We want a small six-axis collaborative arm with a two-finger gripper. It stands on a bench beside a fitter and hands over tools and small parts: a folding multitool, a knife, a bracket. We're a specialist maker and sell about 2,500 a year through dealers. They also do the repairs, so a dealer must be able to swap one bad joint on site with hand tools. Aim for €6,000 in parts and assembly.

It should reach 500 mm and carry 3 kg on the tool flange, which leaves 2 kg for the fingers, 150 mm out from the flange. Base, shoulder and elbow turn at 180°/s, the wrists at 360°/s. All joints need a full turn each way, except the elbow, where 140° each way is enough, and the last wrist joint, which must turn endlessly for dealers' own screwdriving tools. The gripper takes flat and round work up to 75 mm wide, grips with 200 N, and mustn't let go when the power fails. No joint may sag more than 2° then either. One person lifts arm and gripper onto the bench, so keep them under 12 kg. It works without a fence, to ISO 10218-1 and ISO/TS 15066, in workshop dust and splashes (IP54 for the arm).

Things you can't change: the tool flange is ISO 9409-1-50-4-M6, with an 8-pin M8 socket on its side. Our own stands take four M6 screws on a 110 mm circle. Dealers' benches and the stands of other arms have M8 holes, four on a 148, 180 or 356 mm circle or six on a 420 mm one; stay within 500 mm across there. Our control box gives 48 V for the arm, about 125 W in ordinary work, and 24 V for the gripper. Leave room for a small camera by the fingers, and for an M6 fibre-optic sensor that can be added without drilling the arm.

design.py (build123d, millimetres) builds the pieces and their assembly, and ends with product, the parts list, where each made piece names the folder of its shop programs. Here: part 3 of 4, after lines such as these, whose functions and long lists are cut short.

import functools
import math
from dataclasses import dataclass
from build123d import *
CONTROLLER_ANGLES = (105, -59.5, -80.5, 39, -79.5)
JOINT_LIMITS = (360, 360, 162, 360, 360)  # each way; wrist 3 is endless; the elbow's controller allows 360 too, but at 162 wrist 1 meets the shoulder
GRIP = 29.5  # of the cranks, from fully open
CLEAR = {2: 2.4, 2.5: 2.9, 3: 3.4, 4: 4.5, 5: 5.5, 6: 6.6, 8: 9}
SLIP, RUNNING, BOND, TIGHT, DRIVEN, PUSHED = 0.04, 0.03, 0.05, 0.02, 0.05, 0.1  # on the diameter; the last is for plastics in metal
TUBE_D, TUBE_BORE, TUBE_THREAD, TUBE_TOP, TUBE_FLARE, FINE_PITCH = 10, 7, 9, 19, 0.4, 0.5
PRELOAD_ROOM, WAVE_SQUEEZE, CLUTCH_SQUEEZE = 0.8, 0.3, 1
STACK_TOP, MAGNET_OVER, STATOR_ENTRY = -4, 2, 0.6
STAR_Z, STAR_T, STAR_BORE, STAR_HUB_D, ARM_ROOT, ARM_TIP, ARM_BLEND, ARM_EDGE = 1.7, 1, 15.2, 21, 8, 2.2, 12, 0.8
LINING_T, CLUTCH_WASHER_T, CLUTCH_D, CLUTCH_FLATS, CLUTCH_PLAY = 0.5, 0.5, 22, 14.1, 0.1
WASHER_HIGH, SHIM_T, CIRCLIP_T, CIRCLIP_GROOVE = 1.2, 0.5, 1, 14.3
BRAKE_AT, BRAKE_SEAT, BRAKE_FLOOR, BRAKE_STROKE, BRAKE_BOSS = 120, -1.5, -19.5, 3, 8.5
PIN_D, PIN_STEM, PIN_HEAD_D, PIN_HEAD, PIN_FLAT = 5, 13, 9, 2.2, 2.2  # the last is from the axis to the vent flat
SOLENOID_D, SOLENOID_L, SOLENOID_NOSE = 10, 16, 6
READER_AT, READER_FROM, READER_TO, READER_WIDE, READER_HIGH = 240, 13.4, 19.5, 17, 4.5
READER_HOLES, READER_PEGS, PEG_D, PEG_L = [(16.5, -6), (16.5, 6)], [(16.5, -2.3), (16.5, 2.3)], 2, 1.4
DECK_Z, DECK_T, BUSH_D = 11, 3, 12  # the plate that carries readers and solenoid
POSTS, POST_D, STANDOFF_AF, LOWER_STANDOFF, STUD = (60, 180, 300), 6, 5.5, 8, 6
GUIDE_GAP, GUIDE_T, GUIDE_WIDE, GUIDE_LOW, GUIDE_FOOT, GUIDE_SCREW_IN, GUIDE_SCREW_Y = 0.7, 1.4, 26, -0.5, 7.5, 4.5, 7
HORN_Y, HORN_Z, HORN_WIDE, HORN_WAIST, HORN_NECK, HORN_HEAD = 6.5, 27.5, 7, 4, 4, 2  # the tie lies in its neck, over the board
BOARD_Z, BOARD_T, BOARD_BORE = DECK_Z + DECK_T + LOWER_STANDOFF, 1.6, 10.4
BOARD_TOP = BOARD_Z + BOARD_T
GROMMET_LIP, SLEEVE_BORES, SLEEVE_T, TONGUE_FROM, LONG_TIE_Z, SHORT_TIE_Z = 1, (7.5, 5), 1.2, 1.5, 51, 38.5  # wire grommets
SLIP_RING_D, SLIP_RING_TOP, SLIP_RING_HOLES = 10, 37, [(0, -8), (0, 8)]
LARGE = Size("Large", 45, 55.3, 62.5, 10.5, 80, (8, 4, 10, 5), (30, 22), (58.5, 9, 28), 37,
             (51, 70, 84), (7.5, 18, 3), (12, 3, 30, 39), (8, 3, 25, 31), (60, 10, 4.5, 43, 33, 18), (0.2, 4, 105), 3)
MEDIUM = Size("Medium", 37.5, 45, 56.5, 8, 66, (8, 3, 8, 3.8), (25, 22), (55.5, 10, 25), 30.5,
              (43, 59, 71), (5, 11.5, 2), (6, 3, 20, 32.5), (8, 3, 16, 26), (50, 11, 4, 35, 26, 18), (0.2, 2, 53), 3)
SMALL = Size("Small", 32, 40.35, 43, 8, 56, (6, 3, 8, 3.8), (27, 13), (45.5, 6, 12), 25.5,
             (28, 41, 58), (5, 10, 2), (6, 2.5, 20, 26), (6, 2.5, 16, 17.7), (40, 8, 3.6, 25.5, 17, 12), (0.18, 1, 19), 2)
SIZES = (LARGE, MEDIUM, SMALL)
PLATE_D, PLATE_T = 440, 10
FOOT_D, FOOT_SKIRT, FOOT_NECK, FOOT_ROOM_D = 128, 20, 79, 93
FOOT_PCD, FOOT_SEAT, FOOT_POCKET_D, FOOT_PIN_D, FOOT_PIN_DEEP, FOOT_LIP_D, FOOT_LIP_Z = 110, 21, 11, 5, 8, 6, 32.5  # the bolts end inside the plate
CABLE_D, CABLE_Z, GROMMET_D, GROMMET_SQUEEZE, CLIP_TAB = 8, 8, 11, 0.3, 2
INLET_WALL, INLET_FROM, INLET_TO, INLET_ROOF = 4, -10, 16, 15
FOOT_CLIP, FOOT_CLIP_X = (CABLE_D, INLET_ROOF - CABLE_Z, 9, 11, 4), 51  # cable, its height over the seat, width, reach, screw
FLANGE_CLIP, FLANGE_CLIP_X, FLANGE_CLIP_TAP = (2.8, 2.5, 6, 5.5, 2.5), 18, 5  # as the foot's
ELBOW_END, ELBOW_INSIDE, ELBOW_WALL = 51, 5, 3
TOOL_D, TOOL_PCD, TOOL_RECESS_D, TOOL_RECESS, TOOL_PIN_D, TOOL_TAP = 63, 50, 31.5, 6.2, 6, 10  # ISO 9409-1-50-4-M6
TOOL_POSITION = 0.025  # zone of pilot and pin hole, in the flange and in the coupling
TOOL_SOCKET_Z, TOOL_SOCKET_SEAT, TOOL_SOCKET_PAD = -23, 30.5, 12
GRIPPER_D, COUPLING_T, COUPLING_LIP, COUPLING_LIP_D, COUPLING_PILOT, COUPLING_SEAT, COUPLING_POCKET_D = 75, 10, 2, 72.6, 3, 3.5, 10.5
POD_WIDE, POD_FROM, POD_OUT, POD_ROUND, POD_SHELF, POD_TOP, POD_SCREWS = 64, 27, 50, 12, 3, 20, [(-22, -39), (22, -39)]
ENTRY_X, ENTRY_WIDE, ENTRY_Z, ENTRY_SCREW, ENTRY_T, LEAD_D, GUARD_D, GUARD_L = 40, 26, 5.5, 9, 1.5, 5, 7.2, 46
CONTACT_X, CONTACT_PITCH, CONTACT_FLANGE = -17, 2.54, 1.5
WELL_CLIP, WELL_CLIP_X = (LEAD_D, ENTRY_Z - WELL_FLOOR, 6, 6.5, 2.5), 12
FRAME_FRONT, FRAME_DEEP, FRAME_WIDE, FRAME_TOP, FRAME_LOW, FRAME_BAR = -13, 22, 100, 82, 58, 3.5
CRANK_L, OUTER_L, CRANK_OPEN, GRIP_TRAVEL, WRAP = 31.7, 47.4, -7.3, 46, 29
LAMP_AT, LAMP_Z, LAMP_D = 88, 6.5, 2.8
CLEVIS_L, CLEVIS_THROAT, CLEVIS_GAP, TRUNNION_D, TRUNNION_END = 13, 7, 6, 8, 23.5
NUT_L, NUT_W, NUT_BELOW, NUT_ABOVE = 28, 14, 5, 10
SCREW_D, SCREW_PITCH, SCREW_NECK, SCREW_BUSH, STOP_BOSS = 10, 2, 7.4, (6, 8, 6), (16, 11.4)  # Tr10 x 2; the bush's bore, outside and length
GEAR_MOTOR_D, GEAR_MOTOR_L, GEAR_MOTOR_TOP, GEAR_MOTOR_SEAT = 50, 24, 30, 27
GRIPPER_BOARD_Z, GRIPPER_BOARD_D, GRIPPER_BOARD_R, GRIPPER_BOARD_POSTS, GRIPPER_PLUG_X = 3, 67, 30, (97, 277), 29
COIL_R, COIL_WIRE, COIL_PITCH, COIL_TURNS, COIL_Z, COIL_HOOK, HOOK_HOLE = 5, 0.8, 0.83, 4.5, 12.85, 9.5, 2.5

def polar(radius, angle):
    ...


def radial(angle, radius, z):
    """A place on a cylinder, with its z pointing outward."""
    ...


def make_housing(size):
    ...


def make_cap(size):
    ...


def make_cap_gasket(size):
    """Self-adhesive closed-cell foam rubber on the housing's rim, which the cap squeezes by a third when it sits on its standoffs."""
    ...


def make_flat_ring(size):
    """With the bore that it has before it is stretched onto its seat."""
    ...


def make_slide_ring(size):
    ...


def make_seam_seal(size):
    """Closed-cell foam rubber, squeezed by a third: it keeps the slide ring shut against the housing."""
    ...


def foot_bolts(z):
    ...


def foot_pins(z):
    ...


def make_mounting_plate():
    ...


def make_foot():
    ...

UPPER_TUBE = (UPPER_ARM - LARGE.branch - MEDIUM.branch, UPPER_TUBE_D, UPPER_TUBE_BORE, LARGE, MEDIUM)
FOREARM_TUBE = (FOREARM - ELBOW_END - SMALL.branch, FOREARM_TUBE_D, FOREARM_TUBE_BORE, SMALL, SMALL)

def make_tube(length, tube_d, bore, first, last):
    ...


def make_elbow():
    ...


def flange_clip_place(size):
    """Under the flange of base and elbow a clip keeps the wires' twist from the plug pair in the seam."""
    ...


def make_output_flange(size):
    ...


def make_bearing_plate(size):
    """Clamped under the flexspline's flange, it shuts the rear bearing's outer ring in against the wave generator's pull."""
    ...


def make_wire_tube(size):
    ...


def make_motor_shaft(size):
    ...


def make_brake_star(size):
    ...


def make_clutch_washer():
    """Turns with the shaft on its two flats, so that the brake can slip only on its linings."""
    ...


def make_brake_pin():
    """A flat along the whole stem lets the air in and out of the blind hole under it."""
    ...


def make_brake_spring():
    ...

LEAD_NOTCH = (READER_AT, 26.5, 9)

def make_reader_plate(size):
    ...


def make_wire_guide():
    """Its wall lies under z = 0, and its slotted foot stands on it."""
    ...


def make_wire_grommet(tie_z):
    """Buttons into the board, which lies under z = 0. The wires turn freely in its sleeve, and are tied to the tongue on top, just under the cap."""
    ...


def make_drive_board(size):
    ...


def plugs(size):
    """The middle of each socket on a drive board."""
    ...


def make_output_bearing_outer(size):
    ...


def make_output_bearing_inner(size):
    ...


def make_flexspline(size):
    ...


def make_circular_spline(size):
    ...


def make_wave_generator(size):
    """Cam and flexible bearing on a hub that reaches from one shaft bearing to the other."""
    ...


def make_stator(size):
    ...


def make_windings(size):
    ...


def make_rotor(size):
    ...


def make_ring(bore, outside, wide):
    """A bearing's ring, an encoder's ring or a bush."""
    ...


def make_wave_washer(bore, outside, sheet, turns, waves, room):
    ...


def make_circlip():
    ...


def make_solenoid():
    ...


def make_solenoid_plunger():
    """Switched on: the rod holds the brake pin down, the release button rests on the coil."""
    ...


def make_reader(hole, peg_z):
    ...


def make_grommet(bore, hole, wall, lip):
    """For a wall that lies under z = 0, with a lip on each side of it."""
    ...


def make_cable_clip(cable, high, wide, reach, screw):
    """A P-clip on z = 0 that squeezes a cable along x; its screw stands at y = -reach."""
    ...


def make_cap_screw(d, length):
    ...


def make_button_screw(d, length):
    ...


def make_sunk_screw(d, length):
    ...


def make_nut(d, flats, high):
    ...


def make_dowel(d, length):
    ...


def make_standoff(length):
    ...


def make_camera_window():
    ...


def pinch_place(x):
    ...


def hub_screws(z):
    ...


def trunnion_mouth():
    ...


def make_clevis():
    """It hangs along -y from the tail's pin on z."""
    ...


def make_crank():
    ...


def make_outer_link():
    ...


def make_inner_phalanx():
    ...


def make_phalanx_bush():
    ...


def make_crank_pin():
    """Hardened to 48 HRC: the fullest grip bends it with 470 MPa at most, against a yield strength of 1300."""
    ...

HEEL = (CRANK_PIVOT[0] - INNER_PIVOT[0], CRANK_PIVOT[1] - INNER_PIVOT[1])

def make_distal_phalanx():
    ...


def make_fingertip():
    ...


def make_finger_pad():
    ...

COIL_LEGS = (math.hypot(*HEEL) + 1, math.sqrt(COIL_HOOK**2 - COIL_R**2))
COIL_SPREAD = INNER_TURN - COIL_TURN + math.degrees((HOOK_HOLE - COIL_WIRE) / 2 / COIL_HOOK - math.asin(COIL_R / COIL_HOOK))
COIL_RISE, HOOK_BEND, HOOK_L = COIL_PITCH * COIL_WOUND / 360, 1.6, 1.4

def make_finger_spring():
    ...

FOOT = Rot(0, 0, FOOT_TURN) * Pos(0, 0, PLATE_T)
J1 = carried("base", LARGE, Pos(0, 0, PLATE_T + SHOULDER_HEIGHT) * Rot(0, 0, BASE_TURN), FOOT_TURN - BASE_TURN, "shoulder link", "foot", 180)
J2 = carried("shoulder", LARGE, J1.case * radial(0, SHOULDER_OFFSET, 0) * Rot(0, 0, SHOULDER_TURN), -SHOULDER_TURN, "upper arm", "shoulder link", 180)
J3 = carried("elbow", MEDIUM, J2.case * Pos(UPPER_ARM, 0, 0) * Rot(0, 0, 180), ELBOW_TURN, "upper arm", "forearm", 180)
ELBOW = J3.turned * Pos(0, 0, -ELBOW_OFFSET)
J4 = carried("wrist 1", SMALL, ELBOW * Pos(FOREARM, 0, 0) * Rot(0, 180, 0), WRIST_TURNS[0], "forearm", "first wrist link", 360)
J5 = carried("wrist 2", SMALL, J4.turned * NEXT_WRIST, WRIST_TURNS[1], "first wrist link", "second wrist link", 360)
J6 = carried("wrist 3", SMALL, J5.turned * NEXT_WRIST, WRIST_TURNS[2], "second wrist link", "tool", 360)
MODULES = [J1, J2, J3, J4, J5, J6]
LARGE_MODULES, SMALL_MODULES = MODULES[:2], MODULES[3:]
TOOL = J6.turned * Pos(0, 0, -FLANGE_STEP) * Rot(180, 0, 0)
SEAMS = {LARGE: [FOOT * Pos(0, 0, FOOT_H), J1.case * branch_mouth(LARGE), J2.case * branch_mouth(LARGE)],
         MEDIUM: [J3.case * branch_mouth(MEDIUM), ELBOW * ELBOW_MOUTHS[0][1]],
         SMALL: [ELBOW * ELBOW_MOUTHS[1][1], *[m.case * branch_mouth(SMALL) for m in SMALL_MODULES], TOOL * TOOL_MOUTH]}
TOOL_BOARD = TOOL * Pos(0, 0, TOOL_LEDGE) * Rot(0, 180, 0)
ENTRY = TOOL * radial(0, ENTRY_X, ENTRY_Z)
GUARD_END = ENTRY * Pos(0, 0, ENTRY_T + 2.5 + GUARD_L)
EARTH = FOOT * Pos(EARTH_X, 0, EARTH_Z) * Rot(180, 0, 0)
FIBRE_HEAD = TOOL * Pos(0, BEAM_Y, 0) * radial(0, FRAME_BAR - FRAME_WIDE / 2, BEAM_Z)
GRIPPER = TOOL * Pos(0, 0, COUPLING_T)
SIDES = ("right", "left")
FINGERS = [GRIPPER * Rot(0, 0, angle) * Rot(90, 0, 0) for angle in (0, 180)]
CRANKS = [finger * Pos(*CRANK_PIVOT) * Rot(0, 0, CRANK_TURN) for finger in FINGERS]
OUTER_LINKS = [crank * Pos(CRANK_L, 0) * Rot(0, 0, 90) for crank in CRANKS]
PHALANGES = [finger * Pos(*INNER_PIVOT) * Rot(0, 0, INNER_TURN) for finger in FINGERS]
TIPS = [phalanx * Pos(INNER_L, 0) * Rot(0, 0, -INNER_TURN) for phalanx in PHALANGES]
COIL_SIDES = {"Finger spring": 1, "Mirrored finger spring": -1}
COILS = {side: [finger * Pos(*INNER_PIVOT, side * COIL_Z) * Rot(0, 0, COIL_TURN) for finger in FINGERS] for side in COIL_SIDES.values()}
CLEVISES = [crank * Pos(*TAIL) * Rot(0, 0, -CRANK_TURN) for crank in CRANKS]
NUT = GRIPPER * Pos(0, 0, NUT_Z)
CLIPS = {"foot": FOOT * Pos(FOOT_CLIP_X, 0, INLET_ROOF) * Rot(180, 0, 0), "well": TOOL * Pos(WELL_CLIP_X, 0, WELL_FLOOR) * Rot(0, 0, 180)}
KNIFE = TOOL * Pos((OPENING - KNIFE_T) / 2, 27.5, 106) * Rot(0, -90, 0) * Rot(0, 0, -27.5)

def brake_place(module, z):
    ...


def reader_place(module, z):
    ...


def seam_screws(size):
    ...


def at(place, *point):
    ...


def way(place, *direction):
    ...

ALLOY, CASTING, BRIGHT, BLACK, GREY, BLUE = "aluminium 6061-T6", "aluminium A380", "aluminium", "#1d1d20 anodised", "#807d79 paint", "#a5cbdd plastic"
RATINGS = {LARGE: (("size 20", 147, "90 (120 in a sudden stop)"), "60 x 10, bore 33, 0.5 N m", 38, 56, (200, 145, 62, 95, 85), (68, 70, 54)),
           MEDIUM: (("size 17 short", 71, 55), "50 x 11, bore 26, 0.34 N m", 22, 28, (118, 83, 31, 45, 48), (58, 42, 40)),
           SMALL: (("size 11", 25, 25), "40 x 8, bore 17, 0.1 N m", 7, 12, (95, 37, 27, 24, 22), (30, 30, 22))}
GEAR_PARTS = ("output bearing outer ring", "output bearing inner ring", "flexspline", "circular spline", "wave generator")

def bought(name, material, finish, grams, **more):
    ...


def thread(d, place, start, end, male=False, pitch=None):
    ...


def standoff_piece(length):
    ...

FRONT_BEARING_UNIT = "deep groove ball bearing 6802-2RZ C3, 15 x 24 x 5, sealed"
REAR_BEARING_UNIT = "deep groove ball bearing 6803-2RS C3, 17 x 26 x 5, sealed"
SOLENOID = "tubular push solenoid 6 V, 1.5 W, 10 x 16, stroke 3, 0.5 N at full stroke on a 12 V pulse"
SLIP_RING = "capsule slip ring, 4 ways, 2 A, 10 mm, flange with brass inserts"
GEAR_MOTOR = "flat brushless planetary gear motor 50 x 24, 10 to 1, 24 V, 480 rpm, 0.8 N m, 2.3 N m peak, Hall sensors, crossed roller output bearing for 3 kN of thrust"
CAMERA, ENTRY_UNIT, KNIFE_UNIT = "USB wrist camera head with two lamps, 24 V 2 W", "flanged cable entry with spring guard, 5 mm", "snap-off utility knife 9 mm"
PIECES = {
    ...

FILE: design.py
    "Foot clip": bought("rubber-lined P-clip for 8 mm cable", "PA66", "black plastic", 1.5),
    "Well clip": bought("P-clip for 5 mm cable", "PA66", "black plastic", 0.3, flexible=True),
    "Ring nut": bought("thin nut M9 x 0.5, 12 across flats", "brass", "nickel", 1, threads=[thread(TUBE_THREAD, Pos(), 0, 2, pitch=FINE_PITCH)]),
    "Socket cap": bought("knurled dust cap for an M8 connector", "brass", "nickel", 2, threads=[thread(8, Pos(), 0, 5.5, pitch=1)]),
    "Status lens": bought("press-fit light pipe 2.8 x 3.5", "PC", "#3f5bff plastic", 0.03),
    "Front bearing inner ring": bought(FRONT_BEARING_UNIT, "steel", "steel", 2.9), "Front bearing outer ring": bought(FRONT_BEARING_UNIT, "steel", "steel", 7.8),
    "Rear bearing inner ring": bought(REAR_BEARING_UNIT, "steel", "steel", 3.3), "Rear bearing outer ring": bought(REAR_BEARING_UNIT, "steel", "steel", 8.5),
    "Preload washer": bought("wave spring washer 20 x 23.6 x 0.3, 4 waves, 35 N", "spring steel", "bright steel", 0.29, flexible=True),
    "Brake lining": bought("dry friction washer 15.2 x 21 x 0.5, friction 0.3 to 0.45 on steel", "aramid-filled phenolic", "brown plastic", 0.15),
    "Shim": bought("shim washer DIN 988 15 x 21 x 0.5", "steel", "bright steel", 0.66),
    "Circlip": bought("shaft circlip DIN 471 15 x 1, groove 14.3 x 1.1", "spring steel", "blackened spring steel", 0.72, flexible=True),
    "Brake solenoid": bought(SOLENOID, "steel", "zinc steel", 8, threads=[thread(SOLENOID_NOSE, Pos(), 0, -DECK_T, male=True, pitch=FINE_PITCH)]),
    "Solenoid plunger": bought(SOLENOID, "steel", "steel", 1),
    "Motor encoder ring": bought("magnetic encoder ring 26 on a steel press-on hub, bore 14 H6, incremental", "steel", "dark grey", 6),
    "Output encoder ring": bought("magnetic encoder ring 26, bore 9, absolute", "steel", "dark grey", 7.5),
    "Motor encoder reader": bought("magnetic encoder reader, incremental with index, 3.3 V", "PBT", "brown plastic", 1.5,
                                   threads=[thread(2, Pos(*hole), READER_HIGH, 0) for hole in READER_HOLES]),
    "Output encoder reader": bought("magnetic encoder reader, absolute 18 bit SSI, 3.3 V", "PBT", "black plastic", 1.5),
    "Tube bush": bought("polymer plain bush 10 x 12 x 3", "acetal", "beige plastic", 0.2),
    "Board standoff": standoff_piece(LOWER_STANDOFF), "Long cap standoff": standoff_piece(LARGE.cap[2]),
    "Medium cap standoff": standoff_piece(MEDIUM.cap[2]), "Short cap standoff": standoff_piece(SMALL.cap[2]),
    "Slip ring case": bought(SLIP_RING, "PBT", "black plastic", 4, threads=[thread(2, Pos(*hole), BOARD_Z, BOARD_Z - 2.5) for hole in SLIP_RING_HOLES]),
    "Slip ring rotor": bought(SLIP_RING, "PBT", "black plastic", 2),
    "Tool socket": bought("circular connector M8 A, 8 pins, panel, front mount, with leads, 30 V, 1.5 A", "brass", "nickel", 5,
                          threads=[thread(8, Pos(), *span, male=True, pitch=1) for span in ((0, -6), (2.5, 9))]),
    "Cable tie": bought("cable tie 2.5 x 250", "PA66", "black plastic", 0.9, flexible=True),
    "Fibre head": bought("fibre-optic sensor head M6", "PBT", "black plastic", 1, threads=[thread(6, Pos(), 0, -FRAME_BAR - 5, male=True, pitch=0.75)]),
    "Fibre nut": bought("plastic panel nut M6 x 0.75", "PA66", "black plastic", 0.3, threads=[thread(6, Pos(), 0, 4, pitch=0.75)]),
    "Contact block": bought("spring contact block, 5 twin contacts of 2 x 2 A, 2.54 pitch, pegs and screw flange", "PBT", "black plastic", 1.8),
    "Camera head": bought(CAMERA, "aluminium", BLACK, 42, threads=[thread(3, Pos(*hole), POD_SHELF, POD_SHELF + 6) for hole in POD_SCREWS]),
    "Camera lens": bought(CAMERA, "acrylic", "#4a4f9c plastic", 0.3), "Camera diffuser": bought(CAMERA, "acrylic", "#6b665c plastic", 0.2),
    "Cable entry flange": bought(ENTRY_UNIT, "aluminium", BLACK, 1), "Cable entry collar": bought(ENTRY_UNIT, "TPE", "#e8321e plastic", 0.3),
    "Cable guard": bought(ENTRY_UNIT, "stainless steel", "stainless steel", 4),
    "Gripper motor": bought(GEAR_MOTOR, "aluminium", BLACK, 145),
    "Gripper motor shaft": bought(GEAR_MOTOR, "steel", "steel", 25, threads=[thread(3, place, 0, -6) for place in hub_screws(GEAR_MOTOR_TOP)]),
    **{name: bought(f"wrapped PTFE-lined bush ISO 3547 {sizes}", "bronze", "bronze", grams)
       for name, sizes, grams in (("Screw bush", "6 x 8 x 6", 1), ("Crank bush", "5 x 7 x 10", 1.4), ("Link bush", "4 x 5.5 x 10", 0.8), ("Clevis bush", "4 x 5.5 x 3", 0.25))},
    "Multitool": bought("folding multitool, 104 mm closed", "stainless steel", "stainless steel", 240, prop=True),
    "Utility knife handle": bought(KNIFE_UNIT, "ABS", "#e2371a plastic", 22, prop=True),
    "Utility knife grip": bought(KNIFE_UNIT, "TPE", "#3c3c40 plastic", 9, prop=True),
    "Utility knife blade": bought(KNIFE_UNIT, "stainless steel", "stainless steel", 9, prop=True),
}


def tool_face_tolerances(pilot_d, pin_z):
    """Pilot and pin of an ISO 9409-1 face are both round fits, so their positions are held closely."""
    pilot, pin = [pilot_d / 2, 0, -COUPLING_PILOT / 2], [0, TOOL_PCD / 2, pin_z]
    return {"datums": [[TOOL_PCD / 2, 0, 0], pilot], "features": [{"at": place, "position": TOOL_POSITION} for place in (pilot, pin)]}


TOLERANCES = {"Tool flange": tool_face_tolerances(TOOL_RECESS_D, -TOOL_PIN_D / 2), "Coupling": tool_face_tolerances(TOOL_RECESS_D - SLIP, TOOL_PIN_D / 2)}


# ---------------------------------------------------------------- bodies, joins, joints
def copies(piece, first, last):
    return [f"{piece}-{k}" for k in range(first, last + 1)]


def seam_parts(size, index):
    """A seam's flat ring, then its screws."""
    count = size.seam[0]
    return [f"{size.name} flat ring-{index + 1}", *copies(f"{size.name} seam screw", index * count + 1, (index + 1) * count)]


def cap_standoffs(m):
    if m.size is MEDIUM:
        return m.own("cap standoff", 3)
    first = MODULES.index(m) % 3 * 3
    return copies("Short cap standoff" if m.size is SMALL else "Long cap standoff", first + 1, first + 3)


def wire_grommet(m):
    return f"Long wire grommet-{MODULES.index(m) + 1}" if m.size is LARGE else f"Short wire grommet-{MODULES.index(m) - 1}"


def parts(m, *pieces):
    """One copy of each piece in a module: shared pieces begin with a capital."""
    return [(m.common if piece[0].isupper() else m.own)(piece)[0] for piece in pieces]


def hinge(name, on, moves, place, **more):
    return {"name": name, "type": "hinge", "on": on, "moves": moves, "at": at(place), "axis": way(place, 0, 0, 1), **more}


CLIP_PARTS = {m.name: (f"Flange clip-{n}", f"Flange clip screw-{n}") for n, m in enumerate((J1, J3), 1)}
CAMERA_PARTS = ["Camera head-1", "Camera lens-1", *copies("Camera diffuser", 1, 2)]
ENTRY_PARTS = ["Cable entry flange-1", "Cable entry collar-1", "Cable guard-1"]
KNIFE_PARTS = ["Utility knife handle-1", "Utility knife grip-1", "Utility knife blade-1"]
BODIES = {
    "foot": ["Mounting plate-1", "Foot-1", *copies("Foot pin", 1, 2), *copies("Foot bolt", 1, 4), "Cable grommet-1", "Earth screw-1",
             "Foot clip-1", "Foot clip screw-1", *seam_parts(LARGE, 0)],
    "shoulder link": seam_parts(LARGE, 1),
    "upper arm": ["Upper arm tube-1", *seam_parts(LARGE, 2), *seam_parts(MEDIUM, 0)],
    "forearm": ["Elbow-1", "Forearm tube-1", *seam_parts(MEDIUM, 1), *seam_parts(SMALL, 0), *seam_parts(SMALL, 1)],
    "first wrist link": seam_parts(SMALL, 2),
    "second wrist link": [*seam_parts(SMALL, 3), "Slip ring case-1", *copies("Slip ring screw", 1, 2)],
    "tool": ["Tool flange-1", *seam_parts(SMALL, 4), "Slip ring rotor-1", "Tool board-1", *copies("Tool board screw", 1, 2), "Tool socket-1", "Socket cap-1",
             "Sensor frame-1", "Frame screw-1", "Frame nut-1", "Cable tie-1", "Fibre head-1", "Fibre nut-1",
             "Coupling-1", "Coupling pin-1", *copies("Coupling screw", 1, 4), "Contact block-1", *CAMERA_PARTS, *copies("Camera screw", 1, 2),
             *ENTRY_PARTS, *copies("Cable entry screw", 1, 2), "Gripper casing-1", *copies("Gripper screw", 1, 4), "Gripper board-1",
             "Index pin-1", *copies("Contact screw", 1, 2), "Well clip-1", "Well clip screw-1", "Status lens-1", "Screw bush-1",
             *copies("Gripper board screw", 1, 2), "Gripper motor-1", *copies("Gripper motor screw", 1, 4),
             *copies("Crank pin", 1, 2), *copies("Phalanx pin", 1, 2), *copies("Finger spring", 1, 2), *copies("Mirrored finger spring", 1, 2)],
    "lead screw": ["Lead screw-1", "Gripper motor shaft-1", *copies("Hub screw", 1, 4)],
    "drive nut": ["Drive nut-1"],
    "multitool": ["Multitool-1"],
    "utility knife": KNIFE_PARTS,
}
JOINS = [*[[pin, "Mounting plate-1", "press"] for pin in copies("Foot pin", 1, 2)], ["Cable grommet-1", "Foot-1", "press"],
         ["Slip ring rotor-1", *J6.own("wire tube"), "press"], ["Coupling pin-1", "Coupling-1", "press"], ["Index pin-1", "Coupling-1", "press"],
         ["Sensor frame-1", "Tool flange-1", "clamp"], ["Cable tie-1", "Sensor frame-1", "tie"],
         ["Screw bush-1", "Gripper casing-1", "press"], ["Status lens-1", "Gripper casing-1", "press"]]
JOINTS, STOPS, LOOPS, COUPLES, FOLLOWERS, SPRINGS, DRIVES = [], [], [], [], [], [], []
RATIO = 101
RANGES = [{"range": [-limit - angle, limit - angle]} for limit, angle in zip(JOINT_LIMITS, CONTROLLER_ANGLES)] + [{}]

for m, limits in zip(MODULES, RANGES):
    rotor_body, star_body, plunger_body, pin_body = (f"{m.name} {part}" for part in ("rotor", "brake star", "brake plunger", "brake pin"))
    rated, peak = RATINGS[m.size][2:4]
    BODIES[m.case_body] += [*parts(m, "housing", "cap", "cap gasket", "bearing plate", "output bearing outer ring", "flexspline", "stator", "windings", "reader plate", "drive board",
                                   "Rear bearing outer ring", "Brake spring", "Brake solenoid", "Motor encoder reader", "Output encoder reader", "Tube bush", "Wire guide"),
                            *m.common("Plate pin", 2), *m.common("Guide screw", 2),
                            *m.own("gear screw", m.size.gear_screws[0]), *m.common("Reader screw", 2), *m.common("Board standoff", 3), *cap_standoffs(m), *m.common("Cap screw", 3)]
    BODIES[m.out_body] += [*parts(m, "output flange", "wire tube", "slide ring", "seam seal", "circular spline", "output bearing inner ring", "Front bearing outer ring",
                                  "Preload washer", "Output encoder ring", "Ring nut"), *m.own("output screw", m.size.out_screws[0]), *CLIP_PARTS.get(m.name, ())]
    BODIES[rotor_body] = parts(m, "motor shaft", "rotor", "wave generator", "Front bearing inner ring", "Rear bearing inner ring", "wave washer", "Shim", "Circlip", "Motor encoder ring")
    BODIES[rotor_body] += [*m.common("Clutch washer", 2), *m.common("Brake lining", 2)]
    BODIES |= {star_body: parts(m, "brake star"), plunger_body: parts(m, "Solenoid plunger"), pin_body: parts(m, "Brake pin")}
    JOINS += [[*parts(m, a, b), how] for a, b, how in (
        ("stator", "housing", "glue"), ("rotor", "motor shaft", "glue"), ("wave generator", "motor shaft", "press"), ("wire tube", "output flange", "press"),
        ("Rear bearing outer ring", "housing", "press"), ("Rear bearing inner ring", "motor shaft", "press"),
        ("Front bearing inner ring", "motor shaft", "press"), ("Motor encoder ring", "motor shaft", "press"), ("cap gasket", "housing", "glue"),
        ("Tube bush", "reader plate", "press"))]
    JOINS += [[pin, *m.own("housing"), "press"] for pin in m.common("Plate pin", 2)]
    if m is not J6:
        BODIES[m.case_body] += [wire_grommet(m)]
        JOINS += [[wire_grommet(m), *m.own("drive board"), "press"]]
    rides = m in LARGE_MODULES  # at base and shoulder the output stands and the housing turns
    on, moves = (m.out_body, m.case_body) if rides else (m.case_body, m.out_body)
    JOINTS += [hinge(m.name, on, moves, m.case * Pos(0, 0, m.size.bearing_z), **limits),
               hinge(rotor_body, m.case_body, rotor_body, m.case * Pos(0, 0, m.size.web_z)),
               hinge(star_body, rotor_body, star_body, m.case * Pos(0, 0, STAR_Z), holds_by=[m.common("Brake lining", 2)[1], *m.own("brake star")]),  # slips under overload
               *[hinge(body, m.case_body, body, brake_place(m, BRAKE_SEAT), type="slide", range=[0, BRAKE_STROKE]) for body in (plunger_body, pin_body)]]
    STOPS += [{"joint": plunger_body, "at": end, "between": parts(m, "Solenoid plunger", "Brake solenoid")} for end in (0, BRAKE_STROKE)]
    FOLLOWERS += [{"joint": pin_body, "between": parts(m, "Brake pin", "Solenoid plunger"), "toward": 1}]
    COUPLES += [{"follows": rotor_body, "drive": m.name, "ratio": -RATIO if rides else RATIO, "between": parts(m, "wave generator", "flexspline" if rides else "circular spline"), "unit": True}]
    SPRINGS += [{"copy": m.common("Brake spring")[0], "from": [m.case_body, at(brake_place(m, BRAKE_FLOOR))], "to": [pin_body, at(brake_place(m, BRAKE_SEAT - PIN_STEM))]}]
    # Without power the pin rises between the star's arms in 9 ms. From rest the joint gives 1.2 degrees at most (a wrist 1.8), and then the linings hold it; at full speed it gives more.
    DRIVES += [{"joint": m.name, "by": parts(m, "stator", "rotor"), "rated": rated, "peak": peak, "speed": m.speed, "brake": True}]

PINCH = {f"{side} knuckle": 0 for side in SIDES}  # the springs keep the knuckles on their stops, and the pads parallel
JOINTS += [hinge("drive nut", "tool", "drive nut", NUT, type="slide")]
for k, side in enumerate(SIDES):
    n, turn = k + 1, "left crank" if k else "grip"
    knuckle_bush, *tip_bushes = copies("Link bush", 3 * n - 2, 3 * n)
    cheek_bushes, eye_bushes = (copies(bush, 2 * n - 1, 2 * n) for bush in ("Phalanx bush", "Clevis bush"))
    BODIES |= {f"{side} crank": [f"Crank-{n}", f"Crank bush-{n}", knuckle_bush, f"Tail pin-{n}"], f"{side} clevis": [f"Clevis-{n}", *eye_bushes],
               f"{side} outer link": [f"Outer link-{n}", f"Knuckle pin-{n}", f"Heel pin-{n}"], f"{side} phalanx": [f"Inner phalanx-{n}", f"Tip pin-{n}", *cheek_bushes],
               f"{side} tip": [f"Distal phalanx-{n}", f"Fingertip-{n}", f"Finger pad-{n}", *copies("Fingertip screw", 2 * n - 1, 2 * n), *tip_bushes]}
    JOINTS += [hinge(turn, "tool", f"{side} crank", CRANKS[k], range=[-GRIP, GRIP_TRAVEL - GRIP], after=PINCH),
               hinge(f"{side} knuckle", f"{side} crank", f"{side} outer link", OUTER_LINKS[k], range=[-WRAP, 0], after={"grip": 0}),
               hinge(f"{side} phalanx", "tool", f"{side} phalanx", PHALANGES[k]), hinge(f"{side} tip", f"{side} phalanx", f"{side} tip", TIPS[k]),
               hinge(f"{side} clevis", "drive nut", f"{side} clevis", CLEVISES[k] * trunnion_mouth(), type="slide")]
    JOINS += [[f"{a}-{n}", f"{b}-{n}", "press"] for a, b in (("Tail pin", "Crank"), ("Crank bush", "Crank"), ("Knuckle pin", "Outer link"),
                                                             ("Heel pin", "Outer link"), ("Tip pin", "Inner phalanx"))]
    JOINS += [[bush, f"{link}-{n}", "press"] for link, bushes in (("Crank", [knuckle_bush]), ("Distal phalanx", tip_bushes), ("Inner phalanx", cheek_bushes), ("Clevis", eye_bushes))
              for bush in bushes]
    JOINS += [[f"Crank pin-{n}", "Gripper casing-1", "press"], [f"Phalanx pin-{n}", "Gripper casing-1", "press"], [f"Finger pad-{n}", f"Fingertip-{n}", "glue"]]
    STOPS += [{"joint": f"{side} knuckle", "at": 0, "between": [f"Outer link-{n}", f"Crank-{n}"]},  # left only when the phalanges close round the work
              {"joint": f"{side} knuckle", "at": -WRAP, "between": [f"Outer link-{n}", f"Distal phalanx-{n}"]}]
    LOOPS += [{"between": [f"{side} outer link", f"{side} tip"], "at": at(TIPS[k], *HEEL), "axis": way(TIPS[k], 0, 0, 1)},
              {"between": [f"{side} clevis", f"{side} crank"], "at": at(CLEVISES[k]), "axis": way(CLEVISES[k], 0, 0, 1)}]
    SPRINGS += [{"copy": f"{spring}-{n}", "from": ["tool", at(COILS[hand][k], COIL_LEGS[0], -COIL_R)],
                 "to": [f"{side} phalanx", at(COILS[hand][k] * Rot(0, 0, COIL_SPREAD), COIL_LEGS[1], COIL_R, hand * (COIL_RISE + HOOK_BEND + HOOK_L))]}
                for spring, hand in COIL_SIDES.items()]

JOINTS += [hinge("lead screw", "tool", "lead screw", GRIPPER * Pos(0, 0, GEAR_MOTOR_TOP)),
           hinge("utility knife", "tool", "utility knife", KNIFE * Rot(0, 90, 0), type="slide", range=[0, 150], loose=True),
           hinge("multitool", "tool", "multitool", TOOL * Pos(0, 0, 150), type="slide", range=[0, 60], loose=True, after={"utility knife": 150})]
STOPS += [{"joint": "grip", "at": -GRIP, "between": ["Drive nut-1", "Gripper casing-1"]}]
COUPLES += [{"follows": "lead screw", "drive": "drive nut", "ratio": -360 / SCREW_PITCH, "between": ["Lead screw-1", "Drive nut-1"]}]
# The greased screw gives 1270 N a newton metre: 2.9 kN at the motor's peak, which is 260 N on each pad after the pivots' losses.
DRIVES += [{"joint": "grip", "by": ["Gripper motor-1", "Gripper motor shaft-1"], "rated": 10.5, "peak": 30, "speed": 73}]


# ---------------------------------------------------------------- order of assembly
# The screws of gears, seams and gripper go in with medium threadlocker; stators, rotors and the rear bearings' outer rings with retaining compound.
# A mandrel guides the rotor into the bonded stator, and backs the shaft while bearings and wave generator are pressed on, the rear bearing by both its rings.
# The oval wave generator goes in after the rest of the gear, turning, from the flexspline's toothed end. The brake's shim is picked for the slip torque.
# The motor's encoder ring is pressed on while the shaft's gear end still stands on the anvil; the output flange covers that end afterwards.
def put(names, place, travel):
    """A step that comes in from the place's +z side, or from its -z side if the travel is negative."""
    return {"put": [names] if isinstance(names, str) else names, "from": way(place, 0, 0, math.copysign(1, travel)), "travel": abs(travel)}


def group(name, place, travel, *steps):
    return [{"group": name, "steps": list(steps)}, put(f"@{name}", place, travel)]


def module_steps(m):
    one = lambda travel, *pieces: put(parts(m, *pieces), m.case, travel)
    slip_ring = [put(["Slip ring case-1", "Slip ring rotor-1"], m.case, 40)] if m is J6 else []
    centre = put(copies("Slip ring screw", 1, 2) if m is J6 else wire_grommet(m), m.case, 30)
    washers, linings = m.common("Clutch washer", 2), m.common("Brake lining", 2)
    clutch = [washers[0], linings[0], *m.own("brake star"), linings[1], washers[1], *parts(m, "wave washer", "Shim", "Circlip")]
    return [{"put": m.own("housing")}, put(m.common("Plate pin", 2), m.case, 50), one(80, "stator", "windings"),
            *group(f"{m.name} motor", m.case, 120, {"put": m.own("motor shaft")}, one(40, "rotor")),
            one(-60, "Rear bearing outer ring", "Rear bearing inner ring"), one(-60, "bearing plate"),
            one(-60, *GEAR_PARTS[:-1]), put(m.own("gear screw", m.size.gear_screws[0]), m.case, -50), one(-60, "wave generator"),
            one(-20, "Front bearing outer ring", "Front bearing inner ring"),
            one(80, "Brake spring"), one(70, "Brake pin"), *[put(copy, m.case, 60) for copy in clutch], one(60, "Motor encoder ring"),
            *group(f"{m.name} output", m.case, -100, {"put": m.own("output flange")}, one(20, "Preload washer"), one(-100, "wire tube")),
            put(m.own("output screw", m.size.out_screws[0]), m.case, -40), one(-20, "slide ring"), one(-20, "seam seal"),
            *group(f"{m.name} readers", m.case, 60, {"put": m.own("reader plate")}, one(10, "Tube bush"), one(-10, "Motor encoder reader"), one(10, "Output encoder reader"),
                   put(m.common("Reader screw", 2), m.case, 20), one(30, "Brake solenoid", "Solenoid plunger"), one(20, "Wire guide"), put(m.common("Guide screw", 2), m.case, 15)),
            put(m.common("Board standoff", 3), m.case, 50), one(50, "Output encoder ring"), one(50, "Ring nut"), *slip_ring, one(40, "drive board"), centre,
            *[put(copy, m.case, -20) for copy in CLIP_PARTS.get(m.name, ())], put(cap_standoffs(m), m.case, 40), one(50, "cap gasket")]


def seam_steps(size, index):
    band, *screws = seam_parts(size, index)
    return [*[put(screw, place, 12) for screw, place in zip(screws, seam_screws(size)[index * len(screws):])], {"put": [band], "in_place": "opened"}]


def cap_steps(m):
    return [put(m.own("cap"), m.case, 50), put(m.common("Cap screw", 3), m.case, 20)]


def finger_steps(k):
    n, finger = k + 1, FINGERS[k]
    knuckle_bush, *tip_bushes = copies("Link bush", 3 * n - 2, 3 * n)
    clevis = group(f"{SIDES[k]} clevis", GRIPPER, -15, {"put": [f"Clevis-{n}"]}, put(f"Clevis bush-{2 * n - 1}", finger, 10), put(f"Clevis bush-{2 * n}", finger, -10))
    return [{"group": f"{SIDES[k]} crank", "steps": [{"put": [f"Crank-{n}"]}, put([f"Crank bush-{n}", knuckle_bush], finger, 20), *clevis, put(f"Tail pin-{n}", finger, 20)]},
            {"put": [f"@{SIDES[k]} crank"], "path": [way(finger, TRUNNION_END - NUT_L / 2, 0, 0), way(GRIPPER, 0, 0, 45)]}, put(f"Crank pin-{n}", finger, 40),
            *group(f"{SIDES[k]} phalanx", GRIPPER, 40, {"put": [f"Inner phalanx-{n}"]}, put(f"Finger spring-{n}", finger, -10), put(f"Mirrored finger spring-{n}", finger, 10),
                   put(f"Phalanx bush-{2 * n - 1}", finger, -10), put(f"Phalanx bush-{2 * n}", finger, 10)), put(f"Phalanx pin-{n}", finger, 45),
            *group(f"{SIDES[k]} tip", GRIPPER, 60, {"put": [f"Distal phalanx-{n}"]}, put(tip_bushes, finger, 20), put(f"Fingertip-{n}", TIPS[k] * Rot(0, 90, 0), -15),
                   put(copies("Fingertip screw", 2 * n - 1, 2 * n), TIPS[k] * Rot(0, 90, 0), 20), put(f"Finger pad-{n}", TIPS[k] * Rot(0, 90, 0), -10)),
            put(f"Tip pin-{n}", finger, 40), put(f"Outer link-{n}", CRANKS[k] * Rot(0, 90, 0), 30), put([f"Knuckle pin-{n}", f"Heel pin-{n}"], finger, 40)]


def module_group(m, place):
    return group(f"{m.name} module", place, 40, *module_steps(m))


GRIPPER_DRIVE_STEPS = [{"put": ["Gripper motor-1", "Gripper motor shaft-1"]}, put("Lead screw-1", GRIPPER, 10), put(copies("Hub screw", 1, 4), GRIPPER, 20),
                       put("Drive nut-1", GRIPPER, 35)]
ORDER = [
    {"put": ["Mounting plate-1"]}, put(copies("Foot pin", 1, 2), FOOT, 20),
    *group("base", FOOT, 30, {"put": ["Foot-1"]}, put("Cable grommet-1", FOOT * radial(0, 0, 0), 25), put("Earth screw-1", FOOT, -20),
           put("Foot clip-1", FOOT, -20), put("Foot clip screw-1", FOOT, -30),
           *module_group(J1, J1.case), *seam_steps(LARGE, 0)),
    *[{"put": [bolt], "path": [[0, 0, 45], way(FOOT * place, 60, 0, 0)]} for bolt, place in zip(copies("Foot bolt", 1, 4), foot_bolts(0))],
    *module_group(J2, J2.case), *seam_steps(LARGE, 1), put("Upper arm tube-1", SEAMS[LARGE][2], 30), *seam_steps(LARGE, 2),
    *module_group(J3, SEAMS[LARGE][2]), *seam_steps(MEDIUM, 0), put("Elbow-1", J3.case, -30), *seam_steps(MEDIUM, 1),
    put("Forearm tube-1", SEAMS[SMALL][0], 30), *seam_steps(SMALL, 0), *module_group(J4, SEAMS[SMALL][0]), *seam_steps(SMALL, 1),
    *module_group(J5, J4.case * Rot(180, 0, 0)), *seam_steps(SMALL, 2), *module_group(J6, J5.case * Rot(180, 0, 0)), *seam_steps(SMALL, 3),
    *group("tool flange", TOOL, 30, {"put": ["Tool flange-1"]}, put("Tool board-1", TOOL, -40), put(copies("Tool board screw", 1, 2), TOOL, -40),
           put("Tool socket-1", TOOL * radial(90, 0, 0), 20), put("Socket cap-1", TOOL * radial(90, 0, 0), 15)),
    *seam_steps(SMALL, 4), *[step for m in MODULES for step in cap_steps(m)],
    *group("sensor frame", TOOL, 40, {"put": ["Sensor frame-1"]}, put("Fibre head-1", FIBRE_HEAD, 12), put("Fibre nut-1", FIBRE_HEAD, -10)),
    put("Frame nut-1", TOOL * pinch_place(0), 10), put("Frame screw-1", TOOL * pinch_place(0), -30), {"put": ["Cable tie-1"], "in_place": "tied"},
    *group("coupling", TOOL, 30, {"put": ["Coupling-1"]}, put("Coupling pin-1", TOOL, -20), put("Index pin-1", TOOL, 20), put("Contact block-1", TOOL, 20),
           put(copies("Contact screw", 1, 2), TOOL, 20), put("Well clip-1", TOOL, 20), put("Well clip screw-1", TOOL, 20), put(CAMERA_PARTS, TOOL, 20),
           put(copies("Camera screw", 1, 2), TOOL, -20), put(ENTRY_PARTS, ENTRY, 20), put(copies("Cable entry screw", 1, 2), ENTRY, 20)),
    put(copies("Coupling screw", 1, 4), TOOL, 30),
    *group("gripper", TOOL, 30, {"put": ["Gripper casing-1"]}, put("Screw bush-1", TOOL, -70), put("Status lens-1", GRIPPER * radial(LAMP_AT, 0, 0), 10),
           *group("gripper drive", TOOL, -80, *GRIPPER_DRIVE_STEPS), put(copies("Gripper motor screw", 1, 4), TOOL, -40), *finger_steps(0), *finger_steps(1),
           put("Gripper board-1", TOOL, -20), put(copies("Gripper board screw", 1, 2), TOOL, -20)),
    put(copies("Gripper screw", 1, 4), TOOL, 60), put("Multitool-1", TOOL, 120), put(KNIFE_PARTS, KNIFE * Rot(0, 90, 0), 150),
]


# ---------------------------------------------------------------- wiring
# Rails: 48 V, 2.6 A (6 A peak) from the control box's 4 A slow fuse through the robot cable, passed from drive board to drive board; the elbow's board passes it on through
#   a 3 A fuse and each wrist's through 2 A. Behind a 0.5 A fuse on each board: 12 V, 0.55 A for gate drivers and brake, and 3.3 V, 150 mA for processors and encoders.
#   0, 12 or 24 V, 0.6 A from the tool board to the M8 socket; 24 V, 1.2 A at most from the box's 2 A fuse to the gripper.
# Each joint: motor from the bridge on J1 of its board (rated and peak: 4.1 and 6.1 A in the large joints, 3 and 3.9 A in the elbow, 2.1 and 3.6 A in the wrists) by "<joint> motor";
#   brake solenoid from the switch on J6 by "<joint> brake", pulled in on 12 V for 50 ms and held on a third of it; motor encoder to J7 and output encoder to J8, each by the lead of its name.
# Gripper: motor from the bridge on J2 of the gripper board (1.7 A rated; 5 A peak at 5 V, which is 1.1 A of the supply) by "Gripper motor", its Hall sensors to J3 by "Gripper sensors";
#   board and camera by "Coupling" and the black cable outside. Each bus ends in 120 ohms in the box, and on the tool board or the gripper board.
# The stop button is on the teach pendant: the motors halt the arm, then the box cuts the 48 V (category 1) and the brake pins catch at rest. Whatever the firmware does,
#   each board's 12 V shuts off under 42 V, which is more than a turning motor feeds back, or when its monitor processor lets go: bridge and solenoid are then dead.
# Each module has its own four wires. They are threaded, housed and tested on the bench, before it is run in; at a seam only finished plugs are joined, on the next board or in a pair.
#   In the tube they lie loose, each free to twist by itself, over 90 mm from tie to tube's mouth in the wrists and 120 in base and shoulder; the bus is twisted wherever it doesn't cross a joint.
# The box burns off what braking feeds back above 52 V. There is no fan: stators and boards give their heat to the housings.
KINDS = ("power", "bus")
BY_LENGTH = "each lead reaches only its own socket"
FUSED = "+48V_ON"
PLUG_TAILS = {LARGE: {"tube": (27, 31), "branch": (30, 22)}, MEDIUM: {"tube": (30, 28), "branch": (30, 22)}, SMALL: {"tube": (26, 27), "branch": (22, 20)}}
TIED_OFF = 1.5  # a bundle's middle, from what it is tied to
SEAM_PLUG, SEAM_PINS = "Micro-Fit 2x2", [f"seam.{pin}" for pin in range(1, 5)]
PAIR_X, PAIR_DROP = 25, 32


def points(place, *rows):
    return [at(place, *row) for row in rows]


def end(copy, by, place, point, out, **more):
    return {"on": copy, "by": by, "at": at(place, *point), "out": way(place, *out), **more}


def socket(m, name, **more):
    return {"board": m.own("drive board")[0], "ref": f"J{list(plugs(m.size)).index(name) + 1}", **more}


def arch(m, name, start):
    """The top of the bow by which wires that rise at start come down into a socket."""
    x, y = plugs(m.size)[name]
    plug = 8 if "bus" in name else 7 if name == "brake" or "encoder" in name else 10 if m.size is SMALL else 16.5
    return at(m.case, (x + start[0]) / 2, (y + start[1]) / 2, BOARD_TOP + plug + min(math.dist(start, (x, y)) / 2 + 1, 7.5))


def lead(name, length, after, first, last, path, wires, cover=None):
    """A harness of one run; wires: net, size and colour, amps, from pin 1 on."""
    return {"name": name, "after": after, "ends": {"a": first, "b": last}, "runs": [{"via": ["a", length, *path, "b"], **({"cover": cover} if cover else {})}],
            "wires": [[net, f"a.{pin}", f"b.{pin}", wire, amps] for pin, (net, wire, amps) in enumerate(wires, 1)]}


def colours(nets, size, names, amps):
    return [(net, f"{size} {colour}", amps) for net, colour in zip(nets.split(), names.split())]


def pair(kind, power_size, amps, plus="+48V"):
    return colours(f"{plus} GND", power_size, "red black", amps) if kind == "power" else colours("BUS_A BUS_B", "AWG26 PTFE flex", "white black", 0.05)


def way_out(m, out, **more):
    """Where a link's wires leave a module, by its "tube" or its "branch": the plugs, the tie that takes twist and pull off them, the runs between these,
    the points beyond, and the pins of supply and bus."""
    name = f"{m.name} {out}"
    if out == "branch":
        post, tie = m.common("Wire guide")[0], (m.size.flat_x + GUIDE_GAP + GUIDE_T + TIED_OFF, HORN_Y, HORN_Z)
        beyond = points(m.case, (tie[0] + 2, 0, 17), (tie[0] + 2, -4, 8))
    else:
        post, tie = wire_grommet(m), (SLEEVE_BORES[1] / 2 - TIED_OFF, 0, LONG_TIE_Z if m.size is LARGE else SHORT_TIE_Z)
        beyond = points(m.case, (0, 0, TUBE_TOP - 10), (0, 0, m.size.flange_z + 3))
    ends = {f"{name} {kind}": socket(m, f"{out} {kind}", fitted_in_place=out == "tube", keyed=BY_LENGTH, **more) for kind in KINDS}
    runs = [{"via": [name, length, f"{name} {kind}"], **({"cover": "twisted"} if kind == "bus" else {})} for kind, length in zip(KINDS, PLUG_TAILS[m.size][out])]
    return ends, {name: {"tie": post, "at": at(m.case, *tie), "along": way(m.case, 0, 0, 1), **more}}, runs, beyond, [f"{plug}.{pin}" for plug in ends for pin in (1, 2)]


def seam_plug(m, side, other, **more):
    """One half of the plug pair that lies beyond a module's output flange."""
    place = m.turned * Pos(PAIR_X, 0, m.size.flange_z - PAIR_DROP)
    return {"by": SEAM_PLUG, "mates": f"{other}.seam", "body": m.out_body, "at": at(place), "out": way(place, 0, 0, side), "row": way(place, 0, 1, 0), **more}


def way_to_pair(m, length, other):
    """The same for the far end of the base's or the elbow's wires: a bow, the clip under the flange, a plug."""
    clip = m.turned * flange_clip_place(m.size)
    hold = {"by": CLIP_PARTS[m.name][0], "at": at(clip, 0, 0, FLANGE_CLIP[1]), "along": way(clip, 1, 0, 0)}
    return {"seam": seam_plug(m, 1, other)}, {"clip": hold}, [["clip", length, "seam"]], points(clip, (-7, 0, 6), (-13, 0, 15), (-FLANGE_CLIP_X, 0, 9)), SEAM_PINS


def module_leads(m):
    size, board = m.size, m.own("drive board")[0]
    rise = (size.r - 6.8, plugs(size)["motor"][1])
    bearing = math.degrees(math.atan2(rise[1], rise[0]))
    gauge, amps, motor_lead, brake_lead = {LARGE: ("AWG20", 4.1, 73, 27), MEDIUM: ("AWG22", 3, 71, 25), SMALL: ("AWG24", 2.1, 61, 21)}[size]
    coil_x, coil_y = polar(size.brake_r, BRAKE_AT)
    leads = [lead(f"{m.name} motor", motor_lead, board, end(m.own("windings")[0], "lead", m.case * Rot(0, 0, bearing), (size.stator_r - 2, 0, STACK_TOP + 1.3), (1, 0, 0)), socket(m, "motor"),
                  [*points(m.case, (*polar(size.star_r + 4.5, bearing), STACK_TOP + 0.8), (*polar(size.r - 4.5, bearing), 3), (*rise, BOARD_TOP + 4)), arch(m, "motor", rise)], colours("PH_U PH_V PH_W", f"{gauge} PTFE", "red white black", amps)),
             lead(f"{m.name} brake", brake_lead, board, end(m.common("Brake solenoid")[0], "lead", brake_place(m, DECK_Z + DECK_T + SOLENOID_L), (3.8, 0, 0), (0, 0, 1)), socket(m, "brake"),
                  [arch(m, "brake", (coil_x + 3.8, coil_y))], colours("+12V BRAKE", "AWG28 PTFE", "red blue", 0.2))]
    for name, length, z, y, nets in (("motor encoder", 45, DECK_Z - READER_HIGH / 2, -2, "ENC_A ENC_B ENC_Z"),
                                     ("output encoder", 40, DECK_Z + DECK_T + READER_HIGH / 2, 2, "SSI_CLK SSI_DATA")):
        notch = at(Rot(0, 0, READER_AT), LEAD_NOTCH[1], y)[:2]
        leads += [lead(f"{m.name} {name}", length, board, end(m.common(f"{name.capitalize()} reader")[0], "lead", reader_place(m, z), (READER_TO, y, 0), (1, 0, 0)), socket(m, name),
                       [*points(m.case, (*notch, z + 7), (*notch, BOARD_TOP + 5)), arch(m, name, notch)], colours(f"+3V3 GND {nets}", "AWG30 PTFE", "red black yellow green white", 0.03))]
    return leads


def link_harness(name, after, length, start, stop, gauge, amps, plus="+48V", **cover):
    """Supply and bus between two ways out."""
    (ends, holds, runs, path, pins), (far_ends, far_holds, far_runs, far_path, far_pins) = start, stop
    return {"name": name, "after": after, "ends": ends | far_ends, "holds": holds | far_holds,
            "runs": [*runs, {"via": [*(holds or ends), length, *path, *reversed(far_path), *far_holds], **cover}, *far_runs],
            "wires": [[net, first, last, wire, load] for (net, wire, load), first, last in zip(pair("power", gauge, amps, plus) + pair("bus", None, None), pins, far_pins)]}


def joint_harness(name, m, length, stop, gauge, amps):
    """A module's own wires, from its board through its tube."""
    plus = "+48V" if m.size is LARGE else f"{FUSED}>+48V"
    return link_harness(name, m.own("cap gasket")[0], length, way_out(m, "tube"), stop, f"{gauge} PTFE flex", amps, plus)


ARM_NETS = (("+48V", "red", "seam.1", "AWG20", 2.6), ("GND", "black", "seam.2", "AWG20", 2.6), ("BUS_A", "white", "seam.3", "AWG26", 0.05),
            ("BUS_B", "grey", "seam.4", "AWG26", 0.05), ("PE", "green-yellow", "earth.1", "AWG20", 0))
TOOL_NETS = (("+24V", "red", "block.1", "AWG24", 1.2), ("GND", "black", "block.2", "AWG24", 1.2), ("BUS_A", "white", "block.3", "AWG28", 0.05), ("BUS_B", "green", "block.4", "AWG28", 0.05),
             ("CAMERA_24V", "brown", "camera.1", "AWG26", 0.1), ("CAMERA_GND", "blue", "camera.2", "AWG26", 0.1), ("USB_P", "yellow", "camera.3", "AWG28", 0.02),
             ("USB_N", "grey", "camera.4", "AWG28", 0.02))
INLET = FOOT * Pos(0, 0, CABLE_Z)
WELL = TOOL * Pos(0, 0, ENTRY_Z)
FOREARM_START = {"seam": seam_plug(J3, -1, "Elbow", after="Medium flat ring-1")}, {}, [], points(ELBOW, (33, 0, -12), (ELBOW_END, 0, -8), (110, 10, 8), (165, 0, 0)), SEAM_PINS


def cores(nets):
    return [[net, str(pin), str(pin), f"{colour} {gauge}", amps] for pin, (net, colour, _, gauge, amps) in enumerate(nets, 1)]


def stripped(nets):
    return [[net, f"strip.{pin}", to, f"{gauge} PTFE flex {colour}", amps] for pin, (net, colour, to, gauge, amps) in enumerate(nets, 1)]


def gripper_lead(name, angle, ref, wires):
    side = GRIPPER * Rot(0, 0, angle)
    return lead(name, 50, "@gripper drive", end("Gripper motor-1", "lead", side * Rot(0, 0, 14), (GEAR_MOTOR_D / 2, 0, 16), (1, 0, 0)), {"board": "Gripper board-1", "ref": ref},
                points(side, (30.5, 8.5, 24), (GRIPPER_PLUG_X + 1, 3, 37), (GRIPPER_PLUG_X, -2, 28)), wires)


HARNESSES = [
    {"name": "Robot cable", "after": "Large flat ring-1",
     "ends": {"box": {"by": "open", "at": [-313, 148, CABLE_D / 2], "out": [0.8, -0.6, 0]}, "strip": {"by": "strip", "at": at(INLET, FOOT_CLIP_X - 21), "along": way(INLET, -1, 0, 0)},
              "earth": end("Earth screw-1", "ring M4", EARTH, (0, 0, 0), (1, 0, 0), row=way(EARTH, 0, 0, 1)), "seam": seam_plug(J1, -1, "Base")},
     "holds": {"clip": {"by": "Foot clip-1", "at": at(INLET, FOOT_CLIP_X), "along": way(INLET, -1, 0, 0)}},
     "runs": [["box", 424, [-214, 60, 14], [-130, -13, 14], [-80, -70, 14], [-45, -92, 15], at(INLET, FOOT_D / 2 + 2), "clip", 21, "strip"],
              ["strip", 85, *points(INLET, (-2, -18, -2)), "earth"],
              {"via": ["strip", 95, *points(INLET, (5, 0, 3), (-5, 0, 14), (10, 0, 20)), "seam"], "cover": "twisted"}],
     "cables": [{"kind": "3x0.5 + 2x0.14 twisted pair, screened robot cable", "colour": "white", "d": CABLE_D, "from": "box", "to": "strip", "cores": cores(ARM_NETS)}],
     "wires": stripped(ARM_NETS)},
    *[harness for m in MODULES for harness in module_leads(m)],
    joint_harness("Base", J1, 165, way_to_pair(J1, 28, "Robot cable"), "AWG22", 2.6),
    joint_harness("Shoulder", J2, 165, way_out(J1, "branch", after="Large flat ring-2"), "AWG22", 2.6),
    link_harness("Upper arm", "Medium flat ring-1", 245, way_out(J2, "branch"), way_out(J3, "branch"), "AWG20 PTFE flex", 2, cover="twisted"),
    joint_harness("Elbow", J3, 136, way_to_pair(J3, 28, "Forearm"), "AWG22", 1.5),
    link_harness("Forearm", "Small flat ring-2", 235, FOREARM_START, way_out(J4, "branch"), "AWG22 PTFE flex", 1.5, cover="twisted"),
    joint_harness("First wrist", J4, 131, way_out(J5, "branch", after="Small flat ring-3"), "AWG26", 1.2),
    joint_harness("Second wrist", J5, 131, way_out(J6, "branch", after="Small flat ring-4"), "AWG26", 0.8),
    *[lead(f"Slip ring {kind}", 23, J6.own("drive board")[0], end("Slip ring case-1", "lead", J6.case * Rot(0, 0, bearing), (3.5, 0, SLIP_RING_TOP), (0, 0, 1)),
           socket(J6, f"tube {kind}", keyed=BY_LENGTH), [], pair(kind, "AWG26 flex", 0.4, FUSED)) for kind, bearing in (("power", 215), ("bus", 145))],
    lead("Tool supply", 130, J6.own("cap gasket")[0], end("Slip ring rotor-1", "lead", J6.turned, (0, 0, TUBE_TOP - 5), (0, 0, -1)), {"board": "Tool board-1", "ref": "J1", "fitted_in_place": True},
         [at(J6.turned, 0, 0, SMALL.flange_z + 5), *points(TOOL_BOARD, (5, 2, 10), (14, 4, 9), (20, -4, 9), (16, -13, 11), (6, -14, 13.5))], pair("power", "AWG26 flex", 0.4) + pair("bus", None, None)),
    lead("Tool socket", 22, "Tool socket-1", end("Tool socket-1", "lead", TOOL, (0, TOOL_SOCKET_SEAT - 6, TOOL_SOCKET_Z), (0, -1, 0)), {"board": "Tool board-1", "ref": "J2", "fitted_in_place": True},
         [at(TOOL_BOARD, 0, 13.5, 12.5)], colours("AI2 AI3 DI1 DI0 +24V DO1 DO0 GND", "AWG28 PTFE", "white brown green yellow grey pink blue red", 0.6)),
    gripper_lead("Gripper motor", 0, "J2", colours("PH_U PH_V PH_W", "AWG22 PTFE flex", "red white black", 1.7)),
    gripper_lead("Gripper sensors", 180, "J3", colours("+3V3 GND HALL_U HALL_V HALL_W", "AWG30 PTFE", "red black yellow green white", 0.02)),
    {"name": "Coupling", "after": "Cable entry screw-2",
     "ends": {"guard": {"by": "open", "body": "tool", "at": at(GUARD_END), "out": way(ENTRY, 0, 0, -1)},
              "strip": {"by": "strip", "body": "tool", "at": at(WELL, WELL_CLIP_X - 6), "along": way(TOOL, -1, 0, 0)},
              "block": end("Contact block-1", "solder", WELL, (CONTACT_X + 3, 1.3, 1.5), (1, 0, 0), row=way(TOOL, 0, -1, 0), pitch=CONTACT_PITCH),
              "camera": end("Camera head-1", "JST GH 4", WELL, (0, -GRIPPER_D / 2 - 0.2, 0.5), (0, 1, 0), row=way(TOOL, 1, 0, 0), fitted_in_place=True)},
     "holds": {"clip": {"by": "Well clip-1", "at": at(WELL, WELL_CLIP_X), "along": way(ENTRY, 0, 0, -1)}},
     "runs": [["guard", 78, "clip", 6, "strip", 21, "block"], {"via": ["strip", 39, *points(WELL, (0, -5, 0), (0, -14, 0)), "camera"], "cover": "twisted"}],
     "cables": [{"kind": "4x2 twisted pairs, screened robot cable, the 90 ohm USB pair in a foil of its own", "d": LEAD_D, "from": "guard", "to": "strip", "cores": cores(TOOL_NETS)}],
     "wires": stripped(TOOL_NETS)},
]


def draped(d, finish, *stretches):
    """A cable that hangs loose through points; each stretch is a body and the points that go with it."""
    stops = [(body, Vector(*point)) for body, *rows in stretches for point in rows]
    heading = lambda k: (stops[min(k + 1, len(stops) - 1)][1] - stops[max(k - 1, 0)][1]).normalized()
    return {"d": d, "finish": finish, "through": [[body, list(point), list(heading(k))] for k, (body, point) in enumerate(stops)]}


# What the user has draped over the arm for this job, and drapes anew for the next: the gripper's cable, and the sensor's fibre in its spiral wrap.
GRIPPER_CABLE = draped(
    LEAD_D, "black rubber", ("tool", at(GUARD_END), (-30, -138, 631), (-30, -128, 647), (-43, -114, 661), (-88, -83, 677), (-134, -72, 652), (-177, -68, 586)),
    ("forearm", (-214, -63, 500), (-247, -55, 356)), ("upper arm", (-231, -45, 264), (-182, -30, 226), (-131, -8, 242), (-108, 22, 298), (-94, 58, 354)),
    ("forearm", (-69, 112, 412), (-64, 164, 378), (-66, 126, 331), (-73, 83, 372), (-62, 122, 413), (-48, 160, 402), (-30, 170, 358)),
    ("upper arm", (-14, 140, 320), (-43, 70, 259)), ("shoulder link", (-72, -22, 223), (-92, -90, 172)),
    ("foot", (-80, -135, 119), (-50, -165, 86), (10, -200, 22), (90, -185, 13), (155, -135, 13), (145, -90, 14), (87, -65, 25), (58, -57, 42), (20, -62, 56), (-40, -36, 66),
     (-48, 18, 72), (0, 54, 64), (50, 28, 58), (48, -35, 55), (0, -59, 56), (-51, -35, 62), (-130, 6, 45), (-229, 77, 25), (-310, 152, 3)))
CABLES = [
    GRIPPER_CABLE,
    {"d": LEAD_D + 1.2, "finish": "#e9e9e4 plastic", "through": GRIPPER_CABLE["through"][3:5]},  # its marking sleeve
    draped(7, "#e9e9e4 plastic", ("tool", *points(FIBRE_HEAD, (0, 0, 40), (0, 0, 70), (0, 0, 98)), (-59, -108, 659), (-30, -110, 623)),
           ("forearm", (-13, -107, 577), (-14, -100, 507), (-26, -92, 438)), ("upper arm", (-66, -80, 363), (-116, -68, 271)), ("shoulder link", (-151, -56, 221), (-171, -38, 210))),
    draped(2.5, "#e9e9e4 plastic", ("tool", (-82, -92, 674), (-68, -92, 680), (-48, -92, 687))),  # the tail of the tie that binds the two
    draped(5, "#e9e9e4 plastic", ("tool", *points(TOOL, (52.5, 57, -26), (52.5, 50, -24)))),  # the head of the tie on the frame
    draped(2, "#d9d3bf plastic", ("tool", *points(FIBRE_HEAD, (0, 0, 5), (0, 0, 40)))),
    draped(2, "#d9d3bf plastic", ("shoulder link", (-171, -38, 210), (-200, -10, 160)), ("foot", (-270, 90, 40), (-318, 142, 1))),
]


if __name__ == "__main__":
    def in_sizes(*makers):
        return [{size: make(size) for size in SIZES} for make in makers]

    housing, cap, gasket, flat_ring, slide_ring, seam_seal = in_sizes(make_housing, make_cap, make_cap_gasket, make_flat_ring, make_slide_ring, make_seam_seal)
    output_flange, wire_tube, motor_shaft = in_sizes(make_output_flange, make_wire_tube, make_motor_shaft)

    circular_spline, flexspline, wave_generator = in_sizes(make_circular_spline, make_flexspline, make_wave_generator)
    inner_ring, outer_ring, stator, windings, rotor = in_sizes(make_output_bearing_inner, make_output_bearing_outer, make_stator, make_windings, make_rotor)
    bearing_plate, brake_star, reader_plate, drive_board = in_sizes(make_bearing_plate, make_brake_star, make_reader_plate, make_drive_board)
    gear_screw, out_screw = in_sizes(lambda size: make_cap_screw(*size.gear_screws[1:3]), lambda size: make_cap_screw(*size.out_screws[1:3]))
    cap_screw, button_screw, sunk_screw, dowel, standoff, plain_ring = map(functools.cache, (make_cap_screw, make_button_screw, make_sunk_screw, make_dowel, make_standoff, make_ring))
    wave_washer = {size: make_wave_washer(STAR_BORE, CLUTCH_D, *size.clutch[:2], 3, WASHER_HIGH) for size in SIZES}
    preload_washer, circlip, brake_spring, brake_pin = make_wave_washer(20, 23.6, 0.3, 1, 4, PRELOAD_ROOM), make_circlip(), make_brake_spring(), make_brake_pin()
    solenoid, plunger, motor_reader, output_reader = make_solenoid(), make_solenoid_plunger(), make_reader(2, READER_HIGH), make_reader(CLEAR[2], -PEG_L)
    wire_guide, long_grommet, short_grommet = make_wire_guide(), make_wire_grommet(LONG_TIE_Z), make_wire_grommet(SHORT_TIE_Z)
    flange_clip, clutch_washer, ring_nut = make_cable_clip(*FLANGE_CLIP), make_clutch_washer(), make_nut(TUBE_THREAD, 12, 2)
    window, clevis, crank_pin, phalanx_bush = make_camera_window(), make_clevis(), make_crank_pin(), make_phalanx_bush()
    crank, outer_link, inner_phalanx, distal_phalanx = make_crank(), make_outer_link(), make_inner_phalanx(), make_distal_phalanx()
    fingertip, finger_pad, finger_spring = make_fingertip(), make_finger_pad(), make_finger_spring()
    mirrored_spring = mirror(finger_spring, Plane.XY)
    link_pivots = [place for link, tip in zip(OUTER_LINKS, TIPS) for place in (link, tip, tip * Pos(*HEEL))]

    assembly = Compound(children=[
        FOOT * Pos(0, 0, -PLATE_T) * make_mounting_plate(),  # Mounting plate-1
        FOOT * make_foot(),  # Foot-1
        *[FOOT * place * dowel(FOOT_PIN_D, 16) for place in foot_pins(1 - PLATE_T)],  # Foot pin
        *[FOOT * place * cap_screw(6, 30) for place in foot_bolts(FOOT_SEAT)],  # Foot bolt
        FOOT * radial(0, FOOT_D / 2, CABLE_Z) * make_grommet(CABLE_D, GROMMET_D, INLET_WALL, GROMMET_LIP),  # Cable grommet-1
        CLIPS["foot"] * make_cable_clip(*FOOT_CLIP),  # Foot clip-1
        CLIPS["foot"] * Pos(0, -FOOT_CLIP[3], CLIP_TAB) * cap_screw(4, 10),  # Foot clip screw-1
        EARTH * cap_screw(4, 8),  # Earth screw-1
        SEAMS[LARGE][2] * make_tube(*UPPER_TUBE),  # Upper arm tube-1
        ELBOW * make_elbow(),  # Elbow-1
        SEAMS[SMALL][0] * make_tube(*FOREARM_TUBE),  # Forearm tube-1
        *[m.case * housing[LARGE] for m in LARGE_MODULES],  # Large housing
        J3.case * housing[MEDIUM],  # Medium housing-1
